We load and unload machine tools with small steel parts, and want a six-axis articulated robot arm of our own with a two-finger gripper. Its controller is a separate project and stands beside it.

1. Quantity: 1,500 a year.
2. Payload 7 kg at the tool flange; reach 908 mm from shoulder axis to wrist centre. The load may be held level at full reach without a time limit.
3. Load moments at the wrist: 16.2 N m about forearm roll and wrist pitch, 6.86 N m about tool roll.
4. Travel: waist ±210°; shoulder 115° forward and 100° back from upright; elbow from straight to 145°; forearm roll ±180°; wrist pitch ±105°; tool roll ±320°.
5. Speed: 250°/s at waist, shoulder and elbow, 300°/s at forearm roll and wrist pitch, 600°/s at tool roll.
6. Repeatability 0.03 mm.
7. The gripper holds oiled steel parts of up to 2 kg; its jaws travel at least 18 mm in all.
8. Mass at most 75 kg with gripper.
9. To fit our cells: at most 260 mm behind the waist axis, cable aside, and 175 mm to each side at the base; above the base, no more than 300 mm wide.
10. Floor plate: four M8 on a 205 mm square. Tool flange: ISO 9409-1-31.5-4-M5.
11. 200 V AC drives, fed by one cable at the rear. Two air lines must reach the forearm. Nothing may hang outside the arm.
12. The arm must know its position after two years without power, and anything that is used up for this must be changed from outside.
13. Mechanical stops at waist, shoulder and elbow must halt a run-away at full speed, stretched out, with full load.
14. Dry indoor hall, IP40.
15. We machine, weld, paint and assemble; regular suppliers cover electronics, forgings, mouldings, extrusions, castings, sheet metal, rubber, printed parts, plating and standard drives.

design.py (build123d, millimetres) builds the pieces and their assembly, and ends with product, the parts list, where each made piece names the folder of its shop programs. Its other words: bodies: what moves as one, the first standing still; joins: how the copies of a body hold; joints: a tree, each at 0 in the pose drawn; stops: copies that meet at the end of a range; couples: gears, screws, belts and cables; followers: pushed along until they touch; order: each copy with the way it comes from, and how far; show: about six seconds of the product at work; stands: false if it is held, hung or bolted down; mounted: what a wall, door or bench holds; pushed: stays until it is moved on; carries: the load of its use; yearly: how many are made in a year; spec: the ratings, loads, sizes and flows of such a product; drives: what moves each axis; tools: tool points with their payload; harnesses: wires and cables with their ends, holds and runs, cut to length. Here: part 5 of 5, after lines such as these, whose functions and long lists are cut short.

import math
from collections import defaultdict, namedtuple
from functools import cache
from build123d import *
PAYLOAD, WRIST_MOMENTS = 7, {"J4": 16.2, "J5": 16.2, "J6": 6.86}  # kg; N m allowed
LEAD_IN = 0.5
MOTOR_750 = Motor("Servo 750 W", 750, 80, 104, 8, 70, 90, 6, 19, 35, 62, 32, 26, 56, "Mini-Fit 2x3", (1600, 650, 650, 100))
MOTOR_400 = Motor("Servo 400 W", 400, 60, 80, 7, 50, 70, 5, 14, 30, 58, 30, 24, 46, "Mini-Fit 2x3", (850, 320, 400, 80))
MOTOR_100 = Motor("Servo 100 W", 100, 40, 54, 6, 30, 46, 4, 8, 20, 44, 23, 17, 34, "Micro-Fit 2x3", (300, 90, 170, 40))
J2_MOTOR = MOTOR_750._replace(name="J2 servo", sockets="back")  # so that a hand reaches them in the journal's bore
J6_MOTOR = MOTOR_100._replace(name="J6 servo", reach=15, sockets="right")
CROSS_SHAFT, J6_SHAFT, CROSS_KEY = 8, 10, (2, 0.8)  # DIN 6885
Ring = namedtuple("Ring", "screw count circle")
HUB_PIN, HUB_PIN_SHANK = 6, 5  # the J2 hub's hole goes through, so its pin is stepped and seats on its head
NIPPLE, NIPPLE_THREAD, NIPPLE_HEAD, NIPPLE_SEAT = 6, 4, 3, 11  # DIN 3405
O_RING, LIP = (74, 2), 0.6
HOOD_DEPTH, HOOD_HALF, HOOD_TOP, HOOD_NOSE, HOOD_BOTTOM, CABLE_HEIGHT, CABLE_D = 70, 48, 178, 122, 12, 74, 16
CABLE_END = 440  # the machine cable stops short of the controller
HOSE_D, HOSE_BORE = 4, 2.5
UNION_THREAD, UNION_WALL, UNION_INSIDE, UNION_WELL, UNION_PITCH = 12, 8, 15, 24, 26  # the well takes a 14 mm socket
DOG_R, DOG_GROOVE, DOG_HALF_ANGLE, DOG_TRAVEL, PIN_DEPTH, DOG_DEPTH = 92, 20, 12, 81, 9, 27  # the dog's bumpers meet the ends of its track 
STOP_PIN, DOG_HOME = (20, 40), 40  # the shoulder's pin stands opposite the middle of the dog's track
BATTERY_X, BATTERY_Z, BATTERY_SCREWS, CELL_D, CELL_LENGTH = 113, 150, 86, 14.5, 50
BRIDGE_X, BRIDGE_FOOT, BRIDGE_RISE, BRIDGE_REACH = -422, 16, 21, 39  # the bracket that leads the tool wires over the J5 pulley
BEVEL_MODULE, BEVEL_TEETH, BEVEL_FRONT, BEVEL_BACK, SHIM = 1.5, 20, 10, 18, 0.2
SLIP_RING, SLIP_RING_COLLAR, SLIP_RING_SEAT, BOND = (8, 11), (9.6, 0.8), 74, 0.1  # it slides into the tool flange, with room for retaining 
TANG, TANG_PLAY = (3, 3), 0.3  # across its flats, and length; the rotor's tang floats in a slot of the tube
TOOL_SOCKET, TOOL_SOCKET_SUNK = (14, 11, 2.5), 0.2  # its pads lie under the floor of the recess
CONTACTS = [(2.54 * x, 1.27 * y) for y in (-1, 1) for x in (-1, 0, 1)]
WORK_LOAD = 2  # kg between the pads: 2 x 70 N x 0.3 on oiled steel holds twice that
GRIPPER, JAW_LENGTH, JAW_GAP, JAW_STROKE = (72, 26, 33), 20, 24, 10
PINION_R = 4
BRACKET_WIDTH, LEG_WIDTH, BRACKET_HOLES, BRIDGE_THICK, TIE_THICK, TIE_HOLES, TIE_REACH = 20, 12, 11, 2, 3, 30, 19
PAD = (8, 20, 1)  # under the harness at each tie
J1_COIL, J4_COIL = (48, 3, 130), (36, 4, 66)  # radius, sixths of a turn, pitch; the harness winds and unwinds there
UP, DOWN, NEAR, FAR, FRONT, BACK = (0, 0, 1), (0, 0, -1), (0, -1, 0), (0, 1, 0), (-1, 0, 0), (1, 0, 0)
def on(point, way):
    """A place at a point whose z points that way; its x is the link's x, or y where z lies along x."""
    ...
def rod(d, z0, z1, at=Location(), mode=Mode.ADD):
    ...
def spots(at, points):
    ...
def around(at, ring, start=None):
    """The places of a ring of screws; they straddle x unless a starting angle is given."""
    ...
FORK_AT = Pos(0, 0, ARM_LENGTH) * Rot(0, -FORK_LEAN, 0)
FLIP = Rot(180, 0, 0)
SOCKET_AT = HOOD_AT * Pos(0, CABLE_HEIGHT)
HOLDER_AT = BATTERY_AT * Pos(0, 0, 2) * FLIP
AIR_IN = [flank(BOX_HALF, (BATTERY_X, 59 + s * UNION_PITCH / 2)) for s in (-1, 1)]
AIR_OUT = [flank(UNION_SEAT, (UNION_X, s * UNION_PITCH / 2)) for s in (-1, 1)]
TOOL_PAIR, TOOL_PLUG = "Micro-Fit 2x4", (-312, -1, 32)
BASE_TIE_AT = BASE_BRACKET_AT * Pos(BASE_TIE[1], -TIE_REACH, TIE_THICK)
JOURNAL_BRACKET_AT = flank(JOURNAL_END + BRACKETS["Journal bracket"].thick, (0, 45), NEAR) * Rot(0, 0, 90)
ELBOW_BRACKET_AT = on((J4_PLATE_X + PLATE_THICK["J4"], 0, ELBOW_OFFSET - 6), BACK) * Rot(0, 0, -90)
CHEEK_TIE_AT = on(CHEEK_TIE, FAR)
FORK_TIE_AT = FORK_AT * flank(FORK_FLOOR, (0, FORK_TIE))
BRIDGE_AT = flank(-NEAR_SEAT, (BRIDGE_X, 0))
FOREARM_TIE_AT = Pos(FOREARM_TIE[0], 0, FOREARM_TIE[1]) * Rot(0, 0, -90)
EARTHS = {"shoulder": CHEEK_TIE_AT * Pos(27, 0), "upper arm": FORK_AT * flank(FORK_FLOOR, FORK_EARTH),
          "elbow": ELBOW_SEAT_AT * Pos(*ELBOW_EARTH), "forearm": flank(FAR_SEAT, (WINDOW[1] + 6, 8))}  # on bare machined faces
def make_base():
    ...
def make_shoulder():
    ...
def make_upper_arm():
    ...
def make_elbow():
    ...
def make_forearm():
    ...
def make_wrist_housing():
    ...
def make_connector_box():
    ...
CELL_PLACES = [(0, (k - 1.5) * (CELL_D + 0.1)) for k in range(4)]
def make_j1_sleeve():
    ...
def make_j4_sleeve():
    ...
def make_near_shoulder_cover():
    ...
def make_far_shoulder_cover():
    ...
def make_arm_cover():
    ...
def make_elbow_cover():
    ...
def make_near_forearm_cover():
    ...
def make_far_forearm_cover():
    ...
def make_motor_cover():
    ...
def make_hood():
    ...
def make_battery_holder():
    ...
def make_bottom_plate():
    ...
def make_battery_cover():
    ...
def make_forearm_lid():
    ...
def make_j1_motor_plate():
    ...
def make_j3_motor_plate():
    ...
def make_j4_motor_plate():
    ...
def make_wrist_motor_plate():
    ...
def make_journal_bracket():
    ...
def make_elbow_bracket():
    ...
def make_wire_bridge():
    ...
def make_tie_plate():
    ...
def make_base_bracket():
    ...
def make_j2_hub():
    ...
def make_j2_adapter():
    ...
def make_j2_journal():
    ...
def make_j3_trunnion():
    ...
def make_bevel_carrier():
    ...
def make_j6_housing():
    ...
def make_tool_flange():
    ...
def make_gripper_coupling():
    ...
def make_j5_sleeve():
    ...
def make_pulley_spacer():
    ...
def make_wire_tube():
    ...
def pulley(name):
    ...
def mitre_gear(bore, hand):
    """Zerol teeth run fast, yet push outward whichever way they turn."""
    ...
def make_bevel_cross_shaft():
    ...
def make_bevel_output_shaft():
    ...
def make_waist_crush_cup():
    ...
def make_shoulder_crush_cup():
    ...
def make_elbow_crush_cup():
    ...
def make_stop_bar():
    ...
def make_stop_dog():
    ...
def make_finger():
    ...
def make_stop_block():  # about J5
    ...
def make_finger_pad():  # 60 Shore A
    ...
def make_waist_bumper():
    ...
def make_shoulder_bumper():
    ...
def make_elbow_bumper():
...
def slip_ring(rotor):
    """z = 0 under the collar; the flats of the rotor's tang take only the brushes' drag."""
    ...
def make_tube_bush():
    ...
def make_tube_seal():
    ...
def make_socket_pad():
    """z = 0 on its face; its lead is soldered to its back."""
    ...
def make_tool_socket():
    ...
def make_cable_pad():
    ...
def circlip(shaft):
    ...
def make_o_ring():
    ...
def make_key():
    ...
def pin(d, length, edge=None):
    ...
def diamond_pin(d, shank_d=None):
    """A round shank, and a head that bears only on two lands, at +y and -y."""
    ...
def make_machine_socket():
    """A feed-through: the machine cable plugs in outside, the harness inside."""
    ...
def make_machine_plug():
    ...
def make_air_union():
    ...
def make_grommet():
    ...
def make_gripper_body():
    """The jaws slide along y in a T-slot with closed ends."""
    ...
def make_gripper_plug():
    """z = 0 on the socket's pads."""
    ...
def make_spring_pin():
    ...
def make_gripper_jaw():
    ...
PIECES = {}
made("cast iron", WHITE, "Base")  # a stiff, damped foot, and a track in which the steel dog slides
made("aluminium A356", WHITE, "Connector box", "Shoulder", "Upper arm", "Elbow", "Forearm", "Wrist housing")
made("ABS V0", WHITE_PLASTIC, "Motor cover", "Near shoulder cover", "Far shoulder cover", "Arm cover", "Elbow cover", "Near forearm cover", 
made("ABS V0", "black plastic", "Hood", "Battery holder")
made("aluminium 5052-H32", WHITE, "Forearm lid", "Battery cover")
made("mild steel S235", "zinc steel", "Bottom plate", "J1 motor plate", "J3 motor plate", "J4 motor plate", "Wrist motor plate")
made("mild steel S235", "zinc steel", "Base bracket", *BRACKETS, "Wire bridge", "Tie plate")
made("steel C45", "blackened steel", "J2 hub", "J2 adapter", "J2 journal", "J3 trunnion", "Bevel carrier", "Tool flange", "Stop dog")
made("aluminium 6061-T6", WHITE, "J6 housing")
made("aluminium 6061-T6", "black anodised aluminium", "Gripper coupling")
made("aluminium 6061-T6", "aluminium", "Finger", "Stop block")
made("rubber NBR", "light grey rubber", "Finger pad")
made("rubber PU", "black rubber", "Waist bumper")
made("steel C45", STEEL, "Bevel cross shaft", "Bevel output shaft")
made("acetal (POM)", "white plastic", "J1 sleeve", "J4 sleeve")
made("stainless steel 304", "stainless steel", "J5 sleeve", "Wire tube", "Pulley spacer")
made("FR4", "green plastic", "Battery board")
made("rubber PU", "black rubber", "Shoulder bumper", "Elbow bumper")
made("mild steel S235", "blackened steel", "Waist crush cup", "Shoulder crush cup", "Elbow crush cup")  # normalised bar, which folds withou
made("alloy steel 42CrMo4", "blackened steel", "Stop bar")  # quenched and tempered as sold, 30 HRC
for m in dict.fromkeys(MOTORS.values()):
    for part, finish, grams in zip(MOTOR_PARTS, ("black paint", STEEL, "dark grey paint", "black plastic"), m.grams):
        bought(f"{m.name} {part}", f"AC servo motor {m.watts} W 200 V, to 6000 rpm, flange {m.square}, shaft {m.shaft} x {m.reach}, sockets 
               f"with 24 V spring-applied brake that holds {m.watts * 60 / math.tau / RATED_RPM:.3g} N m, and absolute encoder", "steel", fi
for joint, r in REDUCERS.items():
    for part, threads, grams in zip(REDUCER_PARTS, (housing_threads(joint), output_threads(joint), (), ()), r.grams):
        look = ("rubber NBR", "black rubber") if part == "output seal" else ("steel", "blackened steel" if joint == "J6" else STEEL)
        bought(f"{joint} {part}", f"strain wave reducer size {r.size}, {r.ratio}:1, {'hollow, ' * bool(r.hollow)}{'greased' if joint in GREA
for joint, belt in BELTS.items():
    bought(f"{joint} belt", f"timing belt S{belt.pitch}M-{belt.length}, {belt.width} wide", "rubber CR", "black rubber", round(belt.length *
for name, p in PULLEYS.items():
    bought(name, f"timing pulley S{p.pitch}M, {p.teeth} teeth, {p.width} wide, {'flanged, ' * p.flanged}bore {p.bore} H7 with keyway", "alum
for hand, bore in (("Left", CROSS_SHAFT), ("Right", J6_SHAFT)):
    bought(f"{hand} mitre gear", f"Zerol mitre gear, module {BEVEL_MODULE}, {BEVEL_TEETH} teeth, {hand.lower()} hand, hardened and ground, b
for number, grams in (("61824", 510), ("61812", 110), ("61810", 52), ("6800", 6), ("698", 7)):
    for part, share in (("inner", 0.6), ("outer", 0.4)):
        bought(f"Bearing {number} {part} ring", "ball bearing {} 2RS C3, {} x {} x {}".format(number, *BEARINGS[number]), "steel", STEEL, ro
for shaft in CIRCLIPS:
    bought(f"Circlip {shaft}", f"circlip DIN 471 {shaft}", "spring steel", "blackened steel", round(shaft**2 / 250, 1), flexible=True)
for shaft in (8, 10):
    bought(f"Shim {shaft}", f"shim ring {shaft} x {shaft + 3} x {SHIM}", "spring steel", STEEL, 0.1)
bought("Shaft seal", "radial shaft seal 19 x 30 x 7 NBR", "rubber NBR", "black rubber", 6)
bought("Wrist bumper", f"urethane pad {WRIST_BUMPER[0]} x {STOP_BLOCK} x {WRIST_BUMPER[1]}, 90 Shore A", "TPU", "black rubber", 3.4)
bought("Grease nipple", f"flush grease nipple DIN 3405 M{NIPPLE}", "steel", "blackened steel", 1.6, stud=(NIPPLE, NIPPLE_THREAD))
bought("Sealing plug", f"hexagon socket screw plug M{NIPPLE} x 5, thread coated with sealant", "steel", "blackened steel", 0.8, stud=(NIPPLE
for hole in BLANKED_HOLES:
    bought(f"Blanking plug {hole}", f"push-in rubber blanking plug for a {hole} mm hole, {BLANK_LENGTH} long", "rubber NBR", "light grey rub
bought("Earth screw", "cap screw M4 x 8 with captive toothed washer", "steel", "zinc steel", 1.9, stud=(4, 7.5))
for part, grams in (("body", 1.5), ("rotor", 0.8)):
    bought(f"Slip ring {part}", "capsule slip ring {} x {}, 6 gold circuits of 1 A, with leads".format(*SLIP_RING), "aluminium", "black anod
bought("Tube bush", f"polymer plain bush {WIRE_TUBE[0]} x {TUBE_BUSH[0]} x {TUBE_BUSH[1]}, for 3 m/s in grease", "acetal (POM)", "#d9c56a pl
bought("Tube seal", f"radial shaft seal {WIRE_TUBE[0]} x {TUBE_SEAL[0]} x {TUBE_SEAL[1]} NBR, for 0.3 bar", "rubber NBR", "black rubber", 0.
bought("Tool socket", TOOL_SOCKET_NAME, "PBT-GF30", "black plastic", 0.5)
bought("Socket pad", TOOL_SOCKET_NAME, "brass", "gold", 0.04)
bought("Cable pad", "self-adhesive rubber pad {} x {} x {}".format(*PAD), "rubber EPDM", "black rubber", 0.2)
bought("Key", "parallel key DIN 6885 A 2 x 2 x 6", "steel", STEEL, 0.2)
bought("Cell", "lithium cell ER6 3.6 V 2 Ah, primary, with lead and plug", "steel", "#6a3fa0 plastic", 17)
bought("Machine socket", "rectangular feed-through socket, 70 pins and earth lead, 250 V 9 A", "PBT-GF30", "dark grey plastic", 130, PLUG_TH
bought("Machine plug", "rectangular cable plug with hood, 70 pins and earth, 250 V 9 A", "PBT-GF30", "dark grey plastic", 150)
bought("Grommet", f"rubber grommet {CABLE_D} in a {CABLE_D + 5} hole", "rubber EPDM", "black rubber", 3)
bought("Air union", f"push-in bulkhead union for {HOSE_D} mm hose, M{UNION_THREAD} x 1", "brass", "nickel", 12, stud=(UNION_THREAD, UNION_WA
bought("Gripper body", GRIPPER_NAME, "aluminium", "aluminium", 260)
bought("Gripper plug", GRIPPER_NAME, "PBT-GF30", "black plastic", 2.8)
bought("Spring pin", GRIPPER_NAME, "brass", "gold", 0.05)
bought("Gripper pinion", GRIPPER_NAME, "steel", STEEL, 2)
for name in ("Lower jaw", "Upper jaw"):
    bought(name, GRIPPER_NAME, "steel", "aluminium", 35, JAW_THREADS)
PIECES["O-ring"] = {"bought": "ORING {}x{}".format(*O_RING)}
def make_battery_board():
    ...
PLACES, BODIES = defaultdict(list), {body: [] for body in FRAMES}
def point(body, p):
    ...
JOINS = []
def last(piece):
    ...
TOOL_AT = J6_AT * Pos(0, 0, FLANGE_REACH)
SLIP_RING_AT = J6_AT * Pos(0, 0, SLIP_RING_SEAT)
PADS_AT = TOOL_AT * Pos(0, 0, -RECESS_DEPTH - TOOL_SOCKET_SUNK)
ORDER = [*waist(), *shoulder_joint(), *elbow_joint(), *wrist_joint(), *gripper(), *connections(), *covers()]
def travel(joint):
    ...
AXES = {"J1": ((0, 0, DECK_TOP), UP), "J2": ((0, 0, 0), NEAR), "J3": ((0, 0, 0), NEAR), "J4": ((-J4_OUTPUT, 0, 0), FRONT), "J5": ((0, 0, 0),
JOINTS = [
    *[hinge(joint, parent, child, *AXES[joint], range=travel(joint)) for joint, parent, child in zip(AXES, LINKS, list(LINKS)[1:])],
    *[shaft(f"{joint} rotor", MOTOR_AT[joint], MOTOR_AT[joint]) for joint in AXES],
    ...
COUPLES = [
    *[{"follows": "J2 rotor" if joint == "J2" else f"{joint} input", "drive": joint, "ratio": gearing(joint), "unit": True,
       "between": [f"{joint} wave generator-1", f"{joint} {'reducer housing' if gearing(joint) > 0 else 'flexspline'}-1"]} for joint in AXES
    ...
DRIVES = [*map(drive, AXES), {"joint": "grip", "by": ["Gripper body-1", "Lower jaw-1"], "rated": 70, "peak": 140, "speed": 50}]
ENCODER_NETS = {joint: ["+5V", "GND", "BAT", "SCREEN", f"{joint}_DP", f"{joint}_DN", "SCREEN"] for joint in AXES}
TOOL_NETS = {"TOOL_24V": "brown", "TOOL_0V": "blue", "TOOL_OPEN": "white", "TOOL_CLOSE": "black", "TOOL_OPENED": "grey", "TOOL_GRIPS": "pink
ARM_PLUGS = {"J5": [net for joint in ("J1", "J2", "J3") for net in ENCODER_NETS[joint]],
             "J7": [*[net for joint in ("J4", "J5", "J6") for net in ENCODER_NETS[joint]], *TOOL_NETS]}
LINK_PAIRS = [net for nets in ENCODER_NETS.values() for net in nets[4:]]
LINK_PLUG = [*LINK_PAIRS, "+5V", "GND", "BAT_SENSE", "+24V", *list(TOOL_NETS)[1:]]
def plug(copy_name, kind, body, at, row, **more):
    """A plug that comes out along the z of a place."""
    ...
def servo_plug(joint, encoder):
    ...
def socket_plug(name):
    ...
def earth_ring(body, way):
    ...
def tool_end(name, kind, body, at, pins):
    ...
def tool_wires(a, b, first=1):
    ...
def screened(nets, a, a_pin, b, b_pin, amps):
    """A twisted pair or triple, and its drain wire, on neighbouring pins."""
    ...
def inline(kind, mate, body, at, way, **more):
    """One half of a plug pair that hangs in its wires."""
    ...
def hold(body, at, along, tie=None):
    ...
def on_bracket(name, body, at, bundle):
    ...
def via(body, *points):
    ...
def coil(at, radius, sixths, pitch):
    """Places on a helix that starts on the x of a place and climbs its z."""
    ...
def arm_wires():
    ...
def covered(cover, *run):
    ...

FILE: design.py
def arm_harness():
    """It is coiled round J1 and J4. At every joint the wires lie loose and greased in a wide braid, so that each twists and bends by itself."""
    arm, base_tie = "upper arm", BASE_TIE_AT * Pos(0, 0, PAD[2] + 7)
    waist_coil = coil(base_tie * Pos(J1_COIL[0], 0) * Rot(0, 0, 180), *J1_COIL)[1:]
    forearm_coil = coil(on((-168, -2, 0), FRONT) * Rot(0, 0, 150), *J4_COIL)
    ends = {"power": socket_plug("power"), "wrist": socket_plug("wrist"), **{f"board {ref}": {"board": "Battery board-1", "ref": ref} for ref in ARM_PLUGS},
            **{f"{body} earth": earth_ring(body, way) for body, way in zip(EARTHS, (UP, FORK_AT * FLIP, FAR, DOWN))},
            "tool": inline(TOOL_PAIR, "Tool lead.arm", "forearm", TOOL_PLUG, BACK),
            **{f"air {k}": plug(f"Air union-{k}", "fitting", "base" if k < 3 else "forearm", at * FLIP * Pos(0, 0, UNION_INSIDE), UP) for k, at in enumerate(AIR_IN + AIR_OUT, 1)},
            **{f"{joint} {part}": servo_plug(joint, part == "encoder") for joint in AXES for part in ("motor", "encoder")}}
    holds = {"box": hold("base", (84, -20, 92), (-2, -3, 0)), "inlet": hold("base", (52, 32, 20), (-2, 3, -0.6)), "J1 fork": hold("base", (-14, 52, 15), (-4, -1, 0)),
             "base": hold("base", base_tie, NEAR, "Base bracket-1"),
             "cheek": hold("shoulder", CHEEK_TIE_AT * Pos(0, TIE_REACH, TIE_THICK + PAD[2] + 7), UP, "Tie plate-1"), "journal": on_bracket("Journal bracket", arm, JOURNAL_BRACKET_AT, 14),
             "J3 fork": hold(arm, (42, 46, 205), UP),
             "fork": hold(arm, FORK_TIE_AT * Pos(0, TIE_REACH, TIE_THICK + PAD[2] + 6), FORK_AT, "Tie plate-2"), "elbow": on_bracket("Elbow bracket", "elbow", ELBOW_BRACKET_AT, 11.5),
             "J4 fork": hold("elbow", (18, -2, 4), (1, 2, 0)), "forearm": hold("forearm", FOREARM_TIE_AT * Pos(0, TIE_REACH, TIE_THICK + PAD[2] + 5.3), FRONT, "Tie plate-3")}
    runs = [
        ["power", 85, *via("base", (112, 2, 62), (96, -2, 82)), "box"],
        ["wrist", 75, *via("base", (112, 2, 78), (96, -4, 88)), "box"],
        ["board J5", 95, *via("base", (118, -12, 130), (102, -2, 106)), "box"],
        ["board J7", 95, *via("base", (118, -24, 132), (104, -8, 108)), "box"],
        covered("braid", "box", 200, *via("base", (64, -50, 86), (52, -64, 60), (60, -48, 34), (68, -8, 26)), "inlet"),  # service loop
        covered("braid", "inlet", 77, *via("base", (24, 52, 15)), "J1 fork"),
        ["J1 fork", 115, *via("base", (-44, 50, 22), (-56, 58, 46), (-42, 62, 65)), "J1 motor"],
        ["J1 fork", 95, *via("base", (-38, 52, 20), (-44, 66, 34), (-32, 75, 44)), "J1 encoder"],
        covered("braid", "J1 fork", 95, *via("base", (-46, 30, 17)), "base"),
        covered("braid", "base", 560, *via("base", *waist_coil, (28, 12, 106), (8, 10, 126), (0, 0, 146), (0, -3, 235)), *via("shoulder", (-4, 22, 268), (-8, 60, 267), (-6, 95, 268)), "cheek"),
        covered("braid", "cheek", 170, *via("shoulder", (-10, 114, 350), (-8, 118, 400)), *via(arm, (-3, 108, 32)), "journal"),
        ["cheek", 75, *via("shoulder", (2, 112, 325), (12, 108, 338)), "shoulder earth"],
        ["journal", 110, *via(arm, (-12, 63, 38), (-30, 62, 26), (-38, 74, 12), (-31, 87, 2)), "J2 motor"],
        ["journal", 105, *via(arm, (12, 63, 38), (30, 62, 26), (39, 72, 12), (34, 84, 2)), "J2 encoder"],
        covered("braid", "journal", 200, *via(arm, (0, 60, 50), (0, 50, 85), (22, 48, 145)), "J3 fork"),
        covered("braid", "J3 fork", 145, *via(arm, (70, 30, 245), (70, 10, 288)), "J3 motor"),
        ["J3 fork", 125, *via(arm, (64, 38, 245), (62, 27, 285)), "J3 encoder"],
        covered("braid", "J3 fork", 115, *via(arm, (39, 52, 248), (33, 73, 280)), "fork"),
        covered("braid", "fork", 265, *via(arm, FORK_AT * Pos(0, 86, -70), FORK_AT * Pos(0, 88, -25)), *via("elbow", (0, 60, 0), (14, 28, 14), (18, 6, 40)), "elbow"),
        ["fork", 75, *via(arm, *spots(FORK_AT, [(-10, 84, -110), (-22, 82, -116), (-31, 77, -107)])), "upper arm earth"],
        ["elbow", 100, *via("elbow", (-27, -12, 48), (-14, -23, 32), (4, -16, 10)), "J4 fork"],
        ["elbow", 115, *via("elbow", (-26, -12, 56), (-8, -20, 58), (22, -16, 48), (40, -18, 35)), "elbow earth"],
        ["J4 fork", 39, *via("elbow", (22, 17, 2)), "J4 motor"],
        ["J4 fork", 50, *via("elbow", (34, 16, -3)), "J4 encoder"],
        covered("braid", "elbow", 425, *via("forearm", (-45, 0, 0), (-122, 0, 0), (-144, 2, -8), (-159, -8, -24), *forearm_coil, (-244, 4, -27)), "forearm"),
        ["forearm", 90, *via("forearm", (-282, 2, -14), (-276, 6, 10)), "J5 motor"],
        ["forearm", 95, *via("forearm", (-284, 8, -14), (-282, 20, 8), (-294, 28, 18)), "J5 encoder"],
        ["forearm", 130, *via("forearm", (-286, -6, -12), (-292, -12, 16), (-315, -15, 25)), "J6 motor"],
        ["forearm", 140, *via("forearm", (-286, -10, -14), (-292, -20, 14), (-315, -25, 24), (-345, -32, 22)), "J6 encoder"],
        ["forearm", 95, *via("forearm", (-280, -2, -12), (-274, -2, 18)), "tool"],
        ["forearm", 90, *via("forearm", (-284, 8, -26), (-298, 28, -20), (-292, 43, -17)), "forearm earth"],
        ["air 1", 120, *via("base", (110, 18, 45), (90, 0, 38), (68, 10, 28)), "inlet"],
        ["air 2", 125, *via("base", (110, 20, 68), (92, 4, 50), (68, 10, 32)), "inlet"],
        ["forearm", 125, *via("forearm", (-282, -10, -25), (-278, -28, -20), (-261, -22, -15), (-258, 5, -13)), "air 3"],
        ["forearm", 130, *via("forearm", (-282, -8, -20), (-280, -24, -4), (-263, -18, 10), (-258, 8, 13)), "air 4"],
    ]
    cables = [{"kind": f"blue PU hose {HOSE_D}x{HOSE_BORE}", "d": HOSE_D, "from": f"air {k}", "to": f"air {k + 2}"} for k in (1, 2)]
    for k, (joint, nets) in enumerate(ENCODER_NETS.items()):
        board, pin = f"board {list(ARM_PLUGS)[k // 3]}", len(nets) * (k % 3)
        cables += [screened(nets[:4], board, pin + 1, f"{joint} encoder", 1, 0.1), screened(nets[4:], board, pin + 5, f"{joint} encoder", 5, 0.02)]
    return {"name": "Arm", "after": "Air union-4", "ends": ends, "holds": holds, "runs": runs, "wires": arm_wires(), "cables": cables}


def tool_lead():
    """The slip ring's inner leads are pushed through the wire tube as the tool flange goes on."""
    tang = SLIP_RING_AT * FLIP * Pos(0, 0, SLIP_RING[1] + TANG[1])
    return {"name": "Tool lead", "after": last("Wire bridge"),
            "ends": {"ring": tool_end("Slip ring rotor-1", "lead", "wrist", tang, around(tang, Ring(0, len(TOOL_NETS), 1.7))),
                     "arm": inline(TOOL_PAIR, "Arm.tool", "forearm", TOOL_PLUG, FRONT, fitted_in_place=True)},
            "holds": {"bridge": hold("forearm", BRIDGE_AT * Pos(17 - BRIDGE_REACH, 0, BRIDGE_RISE + BRIDGE_THICK + 1.3), FRONT, "Wire bridge-1")},
            "runs": [["arm", 175, *via("forearm", (-340, -5, 28), (-343, -20, 13), (-345, -42, 7), (-356, -50, 2), (-395, -56, 0), (-418, -66, 0)), "bridge"],
                     ["bridge", 149, *via("forearm", (-464, -66.5, 0)), *via("wrist", (0, -55, 0), (0, -12, 0), (-3, -3, 0), (-12, 0, 0), (-50, 0, 0)), "ring"]],
            "wires": tool_wires("arm", "ring")}


def socket_leads():
    """The slip ring's outer leads are cut short and soldered to the tool socket on the bench; the two go into the flange together."""
    collar, back = SLIP_RING_AT * Pos(0, 0, SLIP_RING_COLLAR[1]), PADS_AT * Pos(0, 0, -TOOL_SOCKET[2])
    return {"name": "Socket leads", "after": "Tool socket-1", "runs": [["ring", 2, "socket"]], "wires": tool_wires("ring", "socket"),
            "ends": {"ring": tool_end("Slip ring body-1", "lead", "flange", collar, spots(collar, CONTACTS)),
                     "socket": tool_end("Tool socket-1", "solder", "flange", back * FLIP, spots(back, CONTACTS))}}


def link():
    singles = list(enumerate(LINK_PLUG, 1))[len(LINK_PAIRS):]
    return {"name": "Link", "after": "Machine socket-1", "ends": {"socket": socket_plug("signals"), "board": {"board": "Battery board-1", "ref": "J6"}},
            "runs": [["socket", 75, *via("base", (120, 10, 110)), "board"]],
            "wires": [[net, f"socket.{pin}", f"board.{pin}", f"AWG26 PTFE {'red' if '+' in net else 'black' if net == 'GND' else 'white'}", 0.6 if 'V' in net or net == 'GND' else 0.02]
                      for pin, net in singles],
            "cables": [screened(nets[4:], "socket", 3 * k + 1, "board", 3 * k + 1, 0.02) for k, nets in enumerate(ENCODER_NETS.values())]}


def earth_lead():
    """The machine socket's own lead earths the connector box, and the base through it."""
    return {"name": "Earth lead", "after": "Machine socket-1", "runs": [["socket", 70, *via("base", (132, -22, 78), (134, -33, 62)), "box"]],
            "ends": {"socket": plug("Machine socket-1", "lead", "base", SOCKET_AT * Pos(-17, 10, -12) * FLIP, FAR), "box": earth_ring("base", DOWN)},
            "wires": [["PE", "socket.1", "box.1", "AWG16 green-yellow"]]}


def cell_leads(k, at):
    """The cell's own short lead, and one from the board that is long enough for their plug pair to follow the holder out of its window."""
    pair, any_cell = at * Pos(0, 0, 17), "any cell may take any socket"
    wires = lambda a, b: [[f"CELL{k}", f"{a}.1", f"{b}.1", "AWG28 red", 0.01], ["GND", f"{a}.2", f"{b}.2", "AWG28 black", 0.01]]
    return [{"name": f"Cell {k}", "after": "Air union-4", "runs": [["cell", 16, "plug"]], "wires": wires("cell", "plug"),
             "ends": {"cell": plug(f"Cell-{k}", "lead", "base", at, UP, pitch=1.25), "plug": inline("PicoBlade 2", f"Cell lead {k}.socket", "base", pair, FAR, keyed=any_cell)}},
            {"name": f"Cell lead {k}", "after": "Air union-4", "wires": wires("socket", "board"),
             "runs": [["socket", 110, *via("base", at * Pos(0, 10, 28), at * Pos(7, 28, 24)), "board"]],
             "ends": {"socket": inline("PicoBlade 2", f"Cell {k}.plug", "base", pair, NEAR, keyed=any_cell), "board": {"board": "Battery board-1", "ref": f"J{k}", "keyed": any_cell}}}]


def machine_cable():
    """Its first stretch; it goes on to the controller."""
    return {"name": "Machine cable", "after": "Grommet-1",
            "ends": {"robot": plug("Machine socket-1", "heavy-duty", "base", SOCKET_AT * Pos(0, 0, 48), FAR, drawn="Machine plug-1", fitted_in_place=True),
                     "controller": {"by": "open", "at": [CABLE_END, 0, CABLE_D / 2 + 0.2], "out": [-1, 0, 0]}},
            "runs": [["robot", 247, [245, 0, CABLE_HEIGHT], [315, 0, 42], [390, 0, CABLE_D / 2 + 0.5], "controller"]],
            "cables": [{"kind": "black machine cable", "d": CABLE_D, "from": "robot", "to": "controller", "amps": 4.8}]}


CELL_ENDS = spots(HOLDER_AT * Pos(0, 0, CELL_LENGTH + 0.3), CELL_PLACES)
HARNESSES = [arm_harness(), tool_lead(), socket_leads(), link(), earth_lead(), *[lead for k, at in enumerate(CELL_ENDS, 1) for lead in cell_leads(k, at)], machine_cable()]


def make_gripper_pinion():
    with BuildPart() as piece:
        rod(2 * PINION_R - 0.1, -12, -8.2)
        rod(4, -20, -12)
    return piece.part


def copies(piece, shape):
    return [at * shape for at in PLACES[piece]]


if __name__ == "__main__":
    assembly = Compound(children=[
        *copies("Base", make_base()),  # Base
        *copies("Connector box", make_connector_box()),  # Connector box
        *copies("Shoulder", make_shoulder()),  # Shoulder
        *copies("Upper arm", make_upper_arm()),  # Upper arm
        *copies("Elbow", make_elbow()),  # Elbow
        *copies("Forearm", make_forearm()),  # Forearm
        *copies("Wrist housing", make_wrist_housing()),  # Wrist housing
        *copies("Motor cover", make_motor_cover()),  # Motor cover
        *copies("Near shoulder cover", make_near_shoulder_cover()),  # Near shoulder cover
        *copies("Far shoulder cover", make_far_shoulder_cover()),  # Far shoulder cover
        *copies("Arm cover", make_arm_cover()),  # Arm cover
        *copies("Elbow cover", make_elbow_cover()),  # Elbow cover
        *copies("Near forearm cover", make_near_forearm_cover()),  # Near forearm cover
        *copies("Far forearm cover", make_far_forearm_cover()),  # Far forearm cover
        *copies("Hood", make_hood()),  # Hood
        *copies("Battery holder", make_battery_holder()),  # Battery holder
        *copies("Forearm lid", make_forearm_lid()),  # Forearm lid
        *copies("Battery cover", make_battery_cover()),  # Battery cover
        *copies("Bottom plate", make_bottom_plate()),  # Bottom plate
        *copies("J1 motor plate", make_j1_motor_plate()),  # J1 motor plate
        *copies("J3 motor plate", make_j3_motor_plate()),  # J3 motor plate
        *copies("J4 motor plate", make_j4_motor_plate()),  # J4 motor plate
        *copies("Wrist motor plate", make_wrist_motor_plate()),  # Wrist motor plate
        *copies("Base bracket", make_base_bracket()),  # Base bracket
        *copies("Journal bracket", make_journal_bracket()),  # Journal bracket
        *copies("Elbow bracket", make_elbow_bracket()),  # Elbow bracket
        *copies("Wire bridge", make_wire_bridge()),  # Wire bridge
        *copies("Tie plate", make_tie_plate()),  # Tie plate
        *copies("J2 hub", make_j2_hub()),  # J2 hub
        *copies("J2 adapter", make_j2_adapter()),  # J2 adapter
        *copies("J2 journal", make_j2_journal()),  # J2 journal
        *copies("J3 trunnion", make_j3_trunnion()),  # J3 trunnion
        *copies("Bevel carrier", make_bevel_carrier()),  # Bevel carrier
        *copies("Tool flange", make_tool_flange()),  # Tool flange
        *copies("Stop dog", make_stop_dog()),  # Stop dog
        *copies("J6 housing", make_j6_housing()),  # J6 housing
        *copies("Gripper coupling", make_gripper_coupling()),  # Gripper coupling
        *copies("J1 motor pulley", pulley("J1 motor pulley")),  # J1 motor pulley
        *copies("J1 input pulley", pulley("J1 input pulley")),  # J1 input pulley
        *copies("J3 motor pulley", pulley("J3 motor pulley")),  # J3 motor pulley
        *copies("J3 input pulley", pulley("J3 input pulley")),  # J3 input pulley
        *copies("Small pulley", pulley("Small pulley")),  # Small pulley
        *copies("J4 input pulley", pulley("J4 input pulley")),  # J4 input pulley
        *copies("J5 input pulley", pulley("J5 input pulley")),  # J5 input pulley
        *copies("J6 input pulley", pulley("J6 input pulley")),  # J6 input pulley
        *copies("Finger", make_finger()),  # Finger
        *copies("Finger pad", make_finger_pad()),  # Finger pad
        *copies("Stop block", make_stop_block()),  # Stop block
        *copies("Waist bumper", make_waist_bumper()),  # Waist bumper
        *copies("Waist crush cup", make_waist_crush_cup()),  # Waist crush cup
        *copies("Shoulder crush cup", make_shoulder_crush_cup()),  # Shoulder crush cup
        *copies("Elbow crush cup", make_elbow_crush_cup()),  # Elbow crush cup
        *copies("Left mitre gear", mitre_gear(CROSS_SHAFT, -1)),  # Left mitre gear
        *copies("Right mitre gear", mitre_gear(J6_SHAFT, 1)),  # Right mitre gear
        *copies("Bevel cross shaft", make_bevel_cross_shaft()),  # Bevel cross shaft
        *copies("Bevel output shaft", make_bevel_output_shaft()),  # Bevel output shaft
        *copies("J1 sleeve", make_j1_sleeve()),  # J1 sleeve
        *copies("J4 sleeve", make_j4_sleeve()),  # J4 sleeve
        *copies("J5 sleeve", make_j5_sleeve()),  # J5 sleeve
        *copies("Wire tube", make_wire_tube()),  # Wire tube
        *copies("Pulley spacer", make_pulley_spacer()),  # Pulley spacer
        *copies("Battery board", make_battery_board()),  # Battery board
        *copies("Servo 750 W stator", motor_stator(MOTOR_750)),  # Servo 750 W stator
        *copies("Servo 750 W rotor", motor_rotor(MOTOR_750)),  # Servo 750 W rotor
        *copies("Servo 750 W brake", motor_brake(MOTOR_750)),  # Servo 750 W brake
        *copies("Servo 750 W encoder", motor_encoder(MOTOR_750)),  # Servo 750 W encoder
        *copies("J2 servo stator", motor_stator(J2_MOTOR)),  # J2 servo stator
        *copies("J2 servo rotor", motor_rotor(J2_MOTOR)),  # J2 servo rotor
        *copies("J2 servo brake", motor_brake(J2_MOTOR)),  # J2 servo brake
        *copies("J2 servo encoder", motor_encoder(J2_MOTOR)),  # J2 servo encoder
        *copies("Servo 400 W stator", motor_stator(MOTOR_400)),  # Servo 400 W stator
        *copies("Servo 400 W rotor", motor_rotor(MOTOR_400)),  # Servo 400 W rotor
        *copies("Servo 400 W brake", motor_brake(MOTOR_400)),  # Servo 400 W brake
        *copies("Servo 400 W encoder", motor_encoder(MOTOR_400)),  # Servo 400 W encoder
        *copies("Servo 100 W stator", motor_stator(MOTOR_100)),  # Servo 100 W stator
        *copies("Servo 100 W rotor", motor_rotor(MOTOR_100)),  # Servo 100 W rotor
        *copies("Servo 100 W brake", motor_brake(MOTOR_100)),  # Servo 100 W brake
        *copies("Servo 100 W encoder", motor_encoder(MOTOR_100)),  # Servo 100 W encoder
        *copies("J6 servo stator", motor_stator(J6_MOTOR)),  # J6 servo stator
        *copies("J6 servo rotor", motor_rotor(J6_MOTOR)),  # J6 servo rotor
        *copies("J6 servo brake", motor_brake(J6_MOTOR)),  # J6 servo brake
        *copies("J6 servo encoder", motor_encoder(J6_MOTOR)),  # J6 servo encoder
        *copies("J1 reducer housing", reducer_housing("J1")),  # J1 reducer housing
        *copies("J1 flexspline", reducer_output("J1")),  # J1 flexspline
        *copies("J1 wave generator", wave_generator("J1")),  # J1 wave generator
        *copies("J1 output seal", reducer_seal("J1")),  # J1 output seal
        *copies("J2 reducer housing", reducer_housing("J2")),  # J2 reducer housing
        *copies("J2 flexspline", reducer_output("J2")),  # J2 flexspline
        *copies("J2 wave generator", wave_generator("J2")),  # J2 wave generator
        *copies("J2 output seal", reducer_seal("J2")),  # J2 output seal
        *copies("J3 reducer housing", reducer_housing("J3")),  # J3 reducer housing
        *copies("J3 flexspline", reducer_output("J3")),  # J3 flexspline
        *copies("J3 wave generator", wave_generator("J3")),  # J3 wave generator
        *copies("J3 output seal", reducer_seal("J3")),  # J3 output seal
        *copies("J4 reducer housing", reducer_housing("J4")),  # J4 reducer housing
        *copies("J4 flexspline", reducer_output("J4")),  # J4 flexspline
        *copies("J4 wave generator", wave_generator("J4")),  # J4 wave generator
        *copies("J4 output seal", reducer_seal("J4")),  # J4 output seal
        *copies("J5 reducer housing", reducer_housing("J5")),  # J5 reducer housing
        *copies("J5 flexspline", reducer_output("J5")),  # J5 flexspline
        *copies("J5 wave generator", wave_generator("J5")),  # J5 wave generator
        *copies("J5 output seal", reducer_seal("J5")),  # J5 output seal
        *copies("J6 reducer housing", reducer_housing("J6")),  # J6 reducer housing
        *copies("J6 flexspline", reducer_output("J6")),  # J6 flexspline
        *copies("J6 wave generator", wave_generator("J6")),  # J6 wave generator
        *copies("J6 output seal", reducer_seal("J6")),  # J6 output seal
        *copies("J1 belt", timing_belt("J1")),  # J1 belt
        *copies("J3 belt", timing_belt("J3")),  # J3 belt
        *copies("J4 belt", timing_belt("J4")),  # J4 belt
        *copies("J5 belt", timing_belt("J5")),  # J5 belt
        *copies("J6 belt", timing_belt("J6")),  # J6 belt
        *copies("Bearing 61824 inner ring", bearing_ring("61824", outer=False)),  # Bearing 61824 inner ring
        *copies("Bearing 61824 outer ring", bearing_ring("61824", outer=True)),  # Bearing 61824 outer ring
        *copies("Bearing 61812 inner ring", bearing_ring("61812", outer=False)),  # Bearing 61812 inner ring
        *copies("Bearing 61812 outer ring", bearing_ring("61812", outer=True)),  # Bearing 61812 outer ring
        *copies("Bearing 61810 inner ring", bearing_ring("61810", outer=False)),  # Bearing 61810 inner ring
        *copies("Bearing 61810 outer ring", bearing_ring("61810", outer=True)),  # Bearing 61810 outer ring
        *copies("Bearing 6800 inner ring", bearing_ring("6800", outer=False)),  # Bearing 6800 inner ring
        *copies("Bearing 6800 outer ring", bearing_ring("6800", outer=True)),  # Bearing 6800 outer ring
        *copies("Bearing 698 inner ring", bearing_ring("698", outer=False)),  # Bearing 698 inner ring
        *copies("Bearing 698 outer ring", bearing_ring("698", outer=True)),  # Bearing 698 outer ring
        *copies("Circlip 10", circlip(10)),  # Circlip 10
        *copies("Shim 8", ring(8, 11, 0, SHIM)),  # Shim 8
        *copies("Shim 10", ring(10, 13, 0, SHIM)),  # Shim 10
        *copies("Shaft seal", lip_seal(MOTOR_750.shaft - 2 * LIP, 30, 0, 7)),  # Shaft seal
        *copies("Shoulder bumper", make_shoulder_bumper()),  # Shoulder bumper
        *copies("Elbow bumper", make_elbow_bumper()),  # Elbow bumper
        *copies("Wrist bumper", make_wrist_bumper()),  # Wrist bumper
        *copies("Grease nipple", make_grease_nipple()),  # Grease nipple
        *copies("Sealing plug", screw("ISO4026", NIPPLE, 5)),  # Sealing plug
        *copies("Blanking plug 6", blanking_plug(6)),  # Blanking plug 6
        *copies("Blanking plug 4", blanking_plug(4)),  # Blanking plug 4
        *copies("Earth screw", make_earth_screw()),  # Earth screw
        *copies("Slip ring body", slip_ring(rotor=False)),  # Slip ring body
        *copies("Slip ring rotor", slip_ring(rotor=True)),  # Slip ring rotor
        *copies("Tube bush", make_tube_bush()),  # Tube bush
        *copies("Tube seal", make_tube_seal()),  # Tube seal
        *copies("Tool socket", make_tool_socket()),  # Tool socket
        *copies("Socket pad", make_socket_pad()),  # Socket pad
        *copies("Cable pad", make_cable_pad()),  # Cable pad
        *copies("Key", make_key()),  # Key
        *copies("Cell", pin(CELL_D, CELL_LENGTH, LEAD_IN)),  # Cell
        *copies("Machine socket", make_machine_socket()),  # Machine socket
        *copies("Machine plug", make_machine_plug()),  # Machine plug
        *copies("Grommet", make_grommet()),  # Grommet
        *copies("Air union", make_air_union()),  # Air union
        *copies("Gripper body", make_gripper_body()),  # Gripper body
        *copies("Gripper plug", make_gripper_plug()),  # Gripper plug
        *copies("Spring pin", make_spring_pin()),  # Spring pin
        *copies("Gripper pinion", make_gripper_pinion()),  # Gripper pinion
        *copies("Lower jaw", make_gripper_jaw()),  # Lower jaw
        *copies("Upper jaw", make_gripper_jaw()),  # Upper jaw
        *copies("O-ring", make_o_ring()),  # O-ring
        *copies("Stop pin", pin(*STOP_PIN)),  # Stop pin
        *copies("Stop bar", make_stop_bar()),  # Stop bar
        *copies("Diamond pin 3x8", diamond_pin(3)),  # Diamond pin 3x8
        *copies("Diamond pin 4x10", diamond_pin(4)),  # Diamond pin 4x10
        *copies("Diamond pin 5x10", diamond_pin(5)),  # Diamond pin 5x10
        *copies("Diamond pin 6x16", diamond_pin(6)),  # Diamond pin 6x16
        *copies("Stepped diamond pin 6x16", diamond_pin(HUB_PIN, HUB_PIN_SHANK)),  # Stepped diamond pin 6x16
        *copies("Dowel 5x18", pin(5, 18)),  # Dowel 5x18
        *copies("Screw M3x6", screw("ISO4762", 3, 6)),  # Screw M3x6
        *copies("Screw M6x25", screw("ISO4762", 6, 25)),  # Screw M6x25
        *copies("Button screw M4x8", screw("ISO7380", 4, 8)),  # Button screw M4x8
        *copies("Screw M3x8", screw("ISO4762", 3, 8)),  # Screw M3x8
        *copies("Screw M4x8", screw("ISO4762", 4, 8)),  # Screw M4x8
        *copies("Screw M6x20", screw("ISO4762", 6, 20)),  # Screw M6x20
        *copies("Set screw M4x8", screw("ISO4026", 4, 8)),  # Set screw M4x8
        *copies("Screw M6x14", screw("ISO4762", 6, 14)),  # Screw M6x14
        *copies("Set screw M4x4", screw("ISO4026", 4, 4)),  # Set screw M4x4
        *copies("Screw M5x16", screw("ISO4762", 5, 16)),  # Screw M5x16
        *copies("Screw M6x16", screw("ISO4762", 6, 16)),  # Screw M6x16
        *copies("Screw M8x25", screw("ISO4762", 8, 25)),  # Screw M8x25
        *copies("Screw M4x30", screw("ISO4762", 4, 30)),  # Screw M4x30
        *copies("Screw M3x10", screw("ISO4762", 3, 10)),  # Screw M3x10
        *copies("Screw M4x16", screw("ISO4762", 4, 16)),  # Screw M4x16
        *copies("Screw M4x18", screw("ISO4762", 4, 18)),  # Screw M4x18
        *copies("Set screw M3x4", screw("ISO4026", 3, 4)),  # Set screw M3x4
        *copies("Screw M5x18", screw("ISO4762", 5, 18)),  # Screw M5x18
        *copies("Screw M4x12", screw("ISO4762", 4, 12)),  # Screw M4x12
        *copies("Screw M5x12", screw("ISO4762", 5, 12)),  # Screw M5x12
        *copies("Set screw M4x6", screw("ISO4026", 4, 6)),  # Set screw M4x6
        *copies("Screw M4x10", screw("ISO4762", 4, 10)),  # Screw M4x10
        *copies("Screw M4x14", screw("ISO4762", 4, 14)),  # Screw M4x14
        *copies("Screw M3x12", screw("ISO4762", 3, 12)),  # Screw M3x12
        *copies("Screw M3x16", screw("ISO4762", 3, 16)),  # Screw M3x16
        *copies("Screw M3x25", screw("ISO4762", 3, 25)),  # Screw M3x25
        *copies("Screw M4x20", screw("ISO4762", 4, 20)),  # Screw M4x20
        *copies("Button screw M4x10", screw("ISO7380", 4, 10)),  # Button screw M4x10
        *copies("Button screw M6x10", screw("ISO7380", 6, 10)),  # Button screw M6x10
    ])

product = {
    "name": "Six-axis industrial arm, 7 kg, with gripper",
    "yearly": 1500,
    "pieces": PIECES,
    "bodies": BODIES,
    "joins": JOINS,
    "joints": JOINTS,
    "couples": COUPLES,
    "drives": DRIVES,
    "followers": [{"joint": "stop dog", "between": ["Stop dog-1", "Stop pin-1"], "pushed": True}],
    "stops": [{"joint": "J2", "at": travel("J2")[1], "between": ["Upper arm-1", "Shoulder bumper-1"]}, {"joint": "J2", "at": travel("J2")[0], "between": ["Upper arm-1", "Shoulder bumper-2"]},
              *[{"joint": "J3", "at": end, "between": ["Elbow-1", f"Elbow bumper-{k}"]} for k, end in enumerate(travel("J3"), 1)],
              *[{"joint": "J5", "at": end, "between": ["Wrist housing-1", f"Wrist bumper-{k}"]} for k, end in enumerate(travel("J5"), 1)],
              *[{"joint": "stop dog", "at": end, "between": [f"Waist bumper-{k}", "Base-1"]} for k, end in enumerate((-DOG_TRAVEL, DOG_TRAVEL), 1)],
              *[{"joint": joint, "at": end, "between": [name, "Gripper body-1"]} for name, joint in (("Lower jaw-1", "grip"), ("Upper jaw-1", "second jaw")) for end in (0, JAW_STROKE)]],
    "tools": [{"on": "Tool flange-1", "at": point("flange", TOOL_AT), "payload_kg": PAYLOAD}],
    "order": ORDER,
    "harnesses": HARNESSES,
    "show": [{"move": {"J1": -45, "J2": 60, "J3": 5, "J5": -9, "J6": 90}, "seconds": 1.4}, {"move": {"grip": 8}, "seconds": 0.4},
             {"move": {"J1": 15, "J2": 20, "J3": -25, "J4": 120, "J5": 25, "J6": -90}, "seconds": 1.3},
             {"move": {"J1": 80, "J2": 68, "J3": -12, "J4": 0, "J5": 0, "J6": 180}, "seconds": 1.3}, {"move": {"grip": 0}, "seconds": 0.4},
             {"move": dict.fromkeys(AXES, 0), "seconds": 1.4}],
    "stands": False,
    "mounted": ["Base-1"],
    "carries": [{"on": ["Tool flange-1"], "newtons": round(9.81 * PAYLOAD)}, {"on": ["Finger-1", "Finger-2"], "newtons": round(9.81 * WORK_LOAD)}],
    "spec": {"grams": 67500,
             "volts": 200, "ip": 40, "mates": [["Tool flange-1", "PCD 31.5"], ["Base-1", "holes 205"]],
             "loads": [{"joint": joint, "newton_metres": moment} for joint, moment in WRIST_MOMENTS.items()]},
}
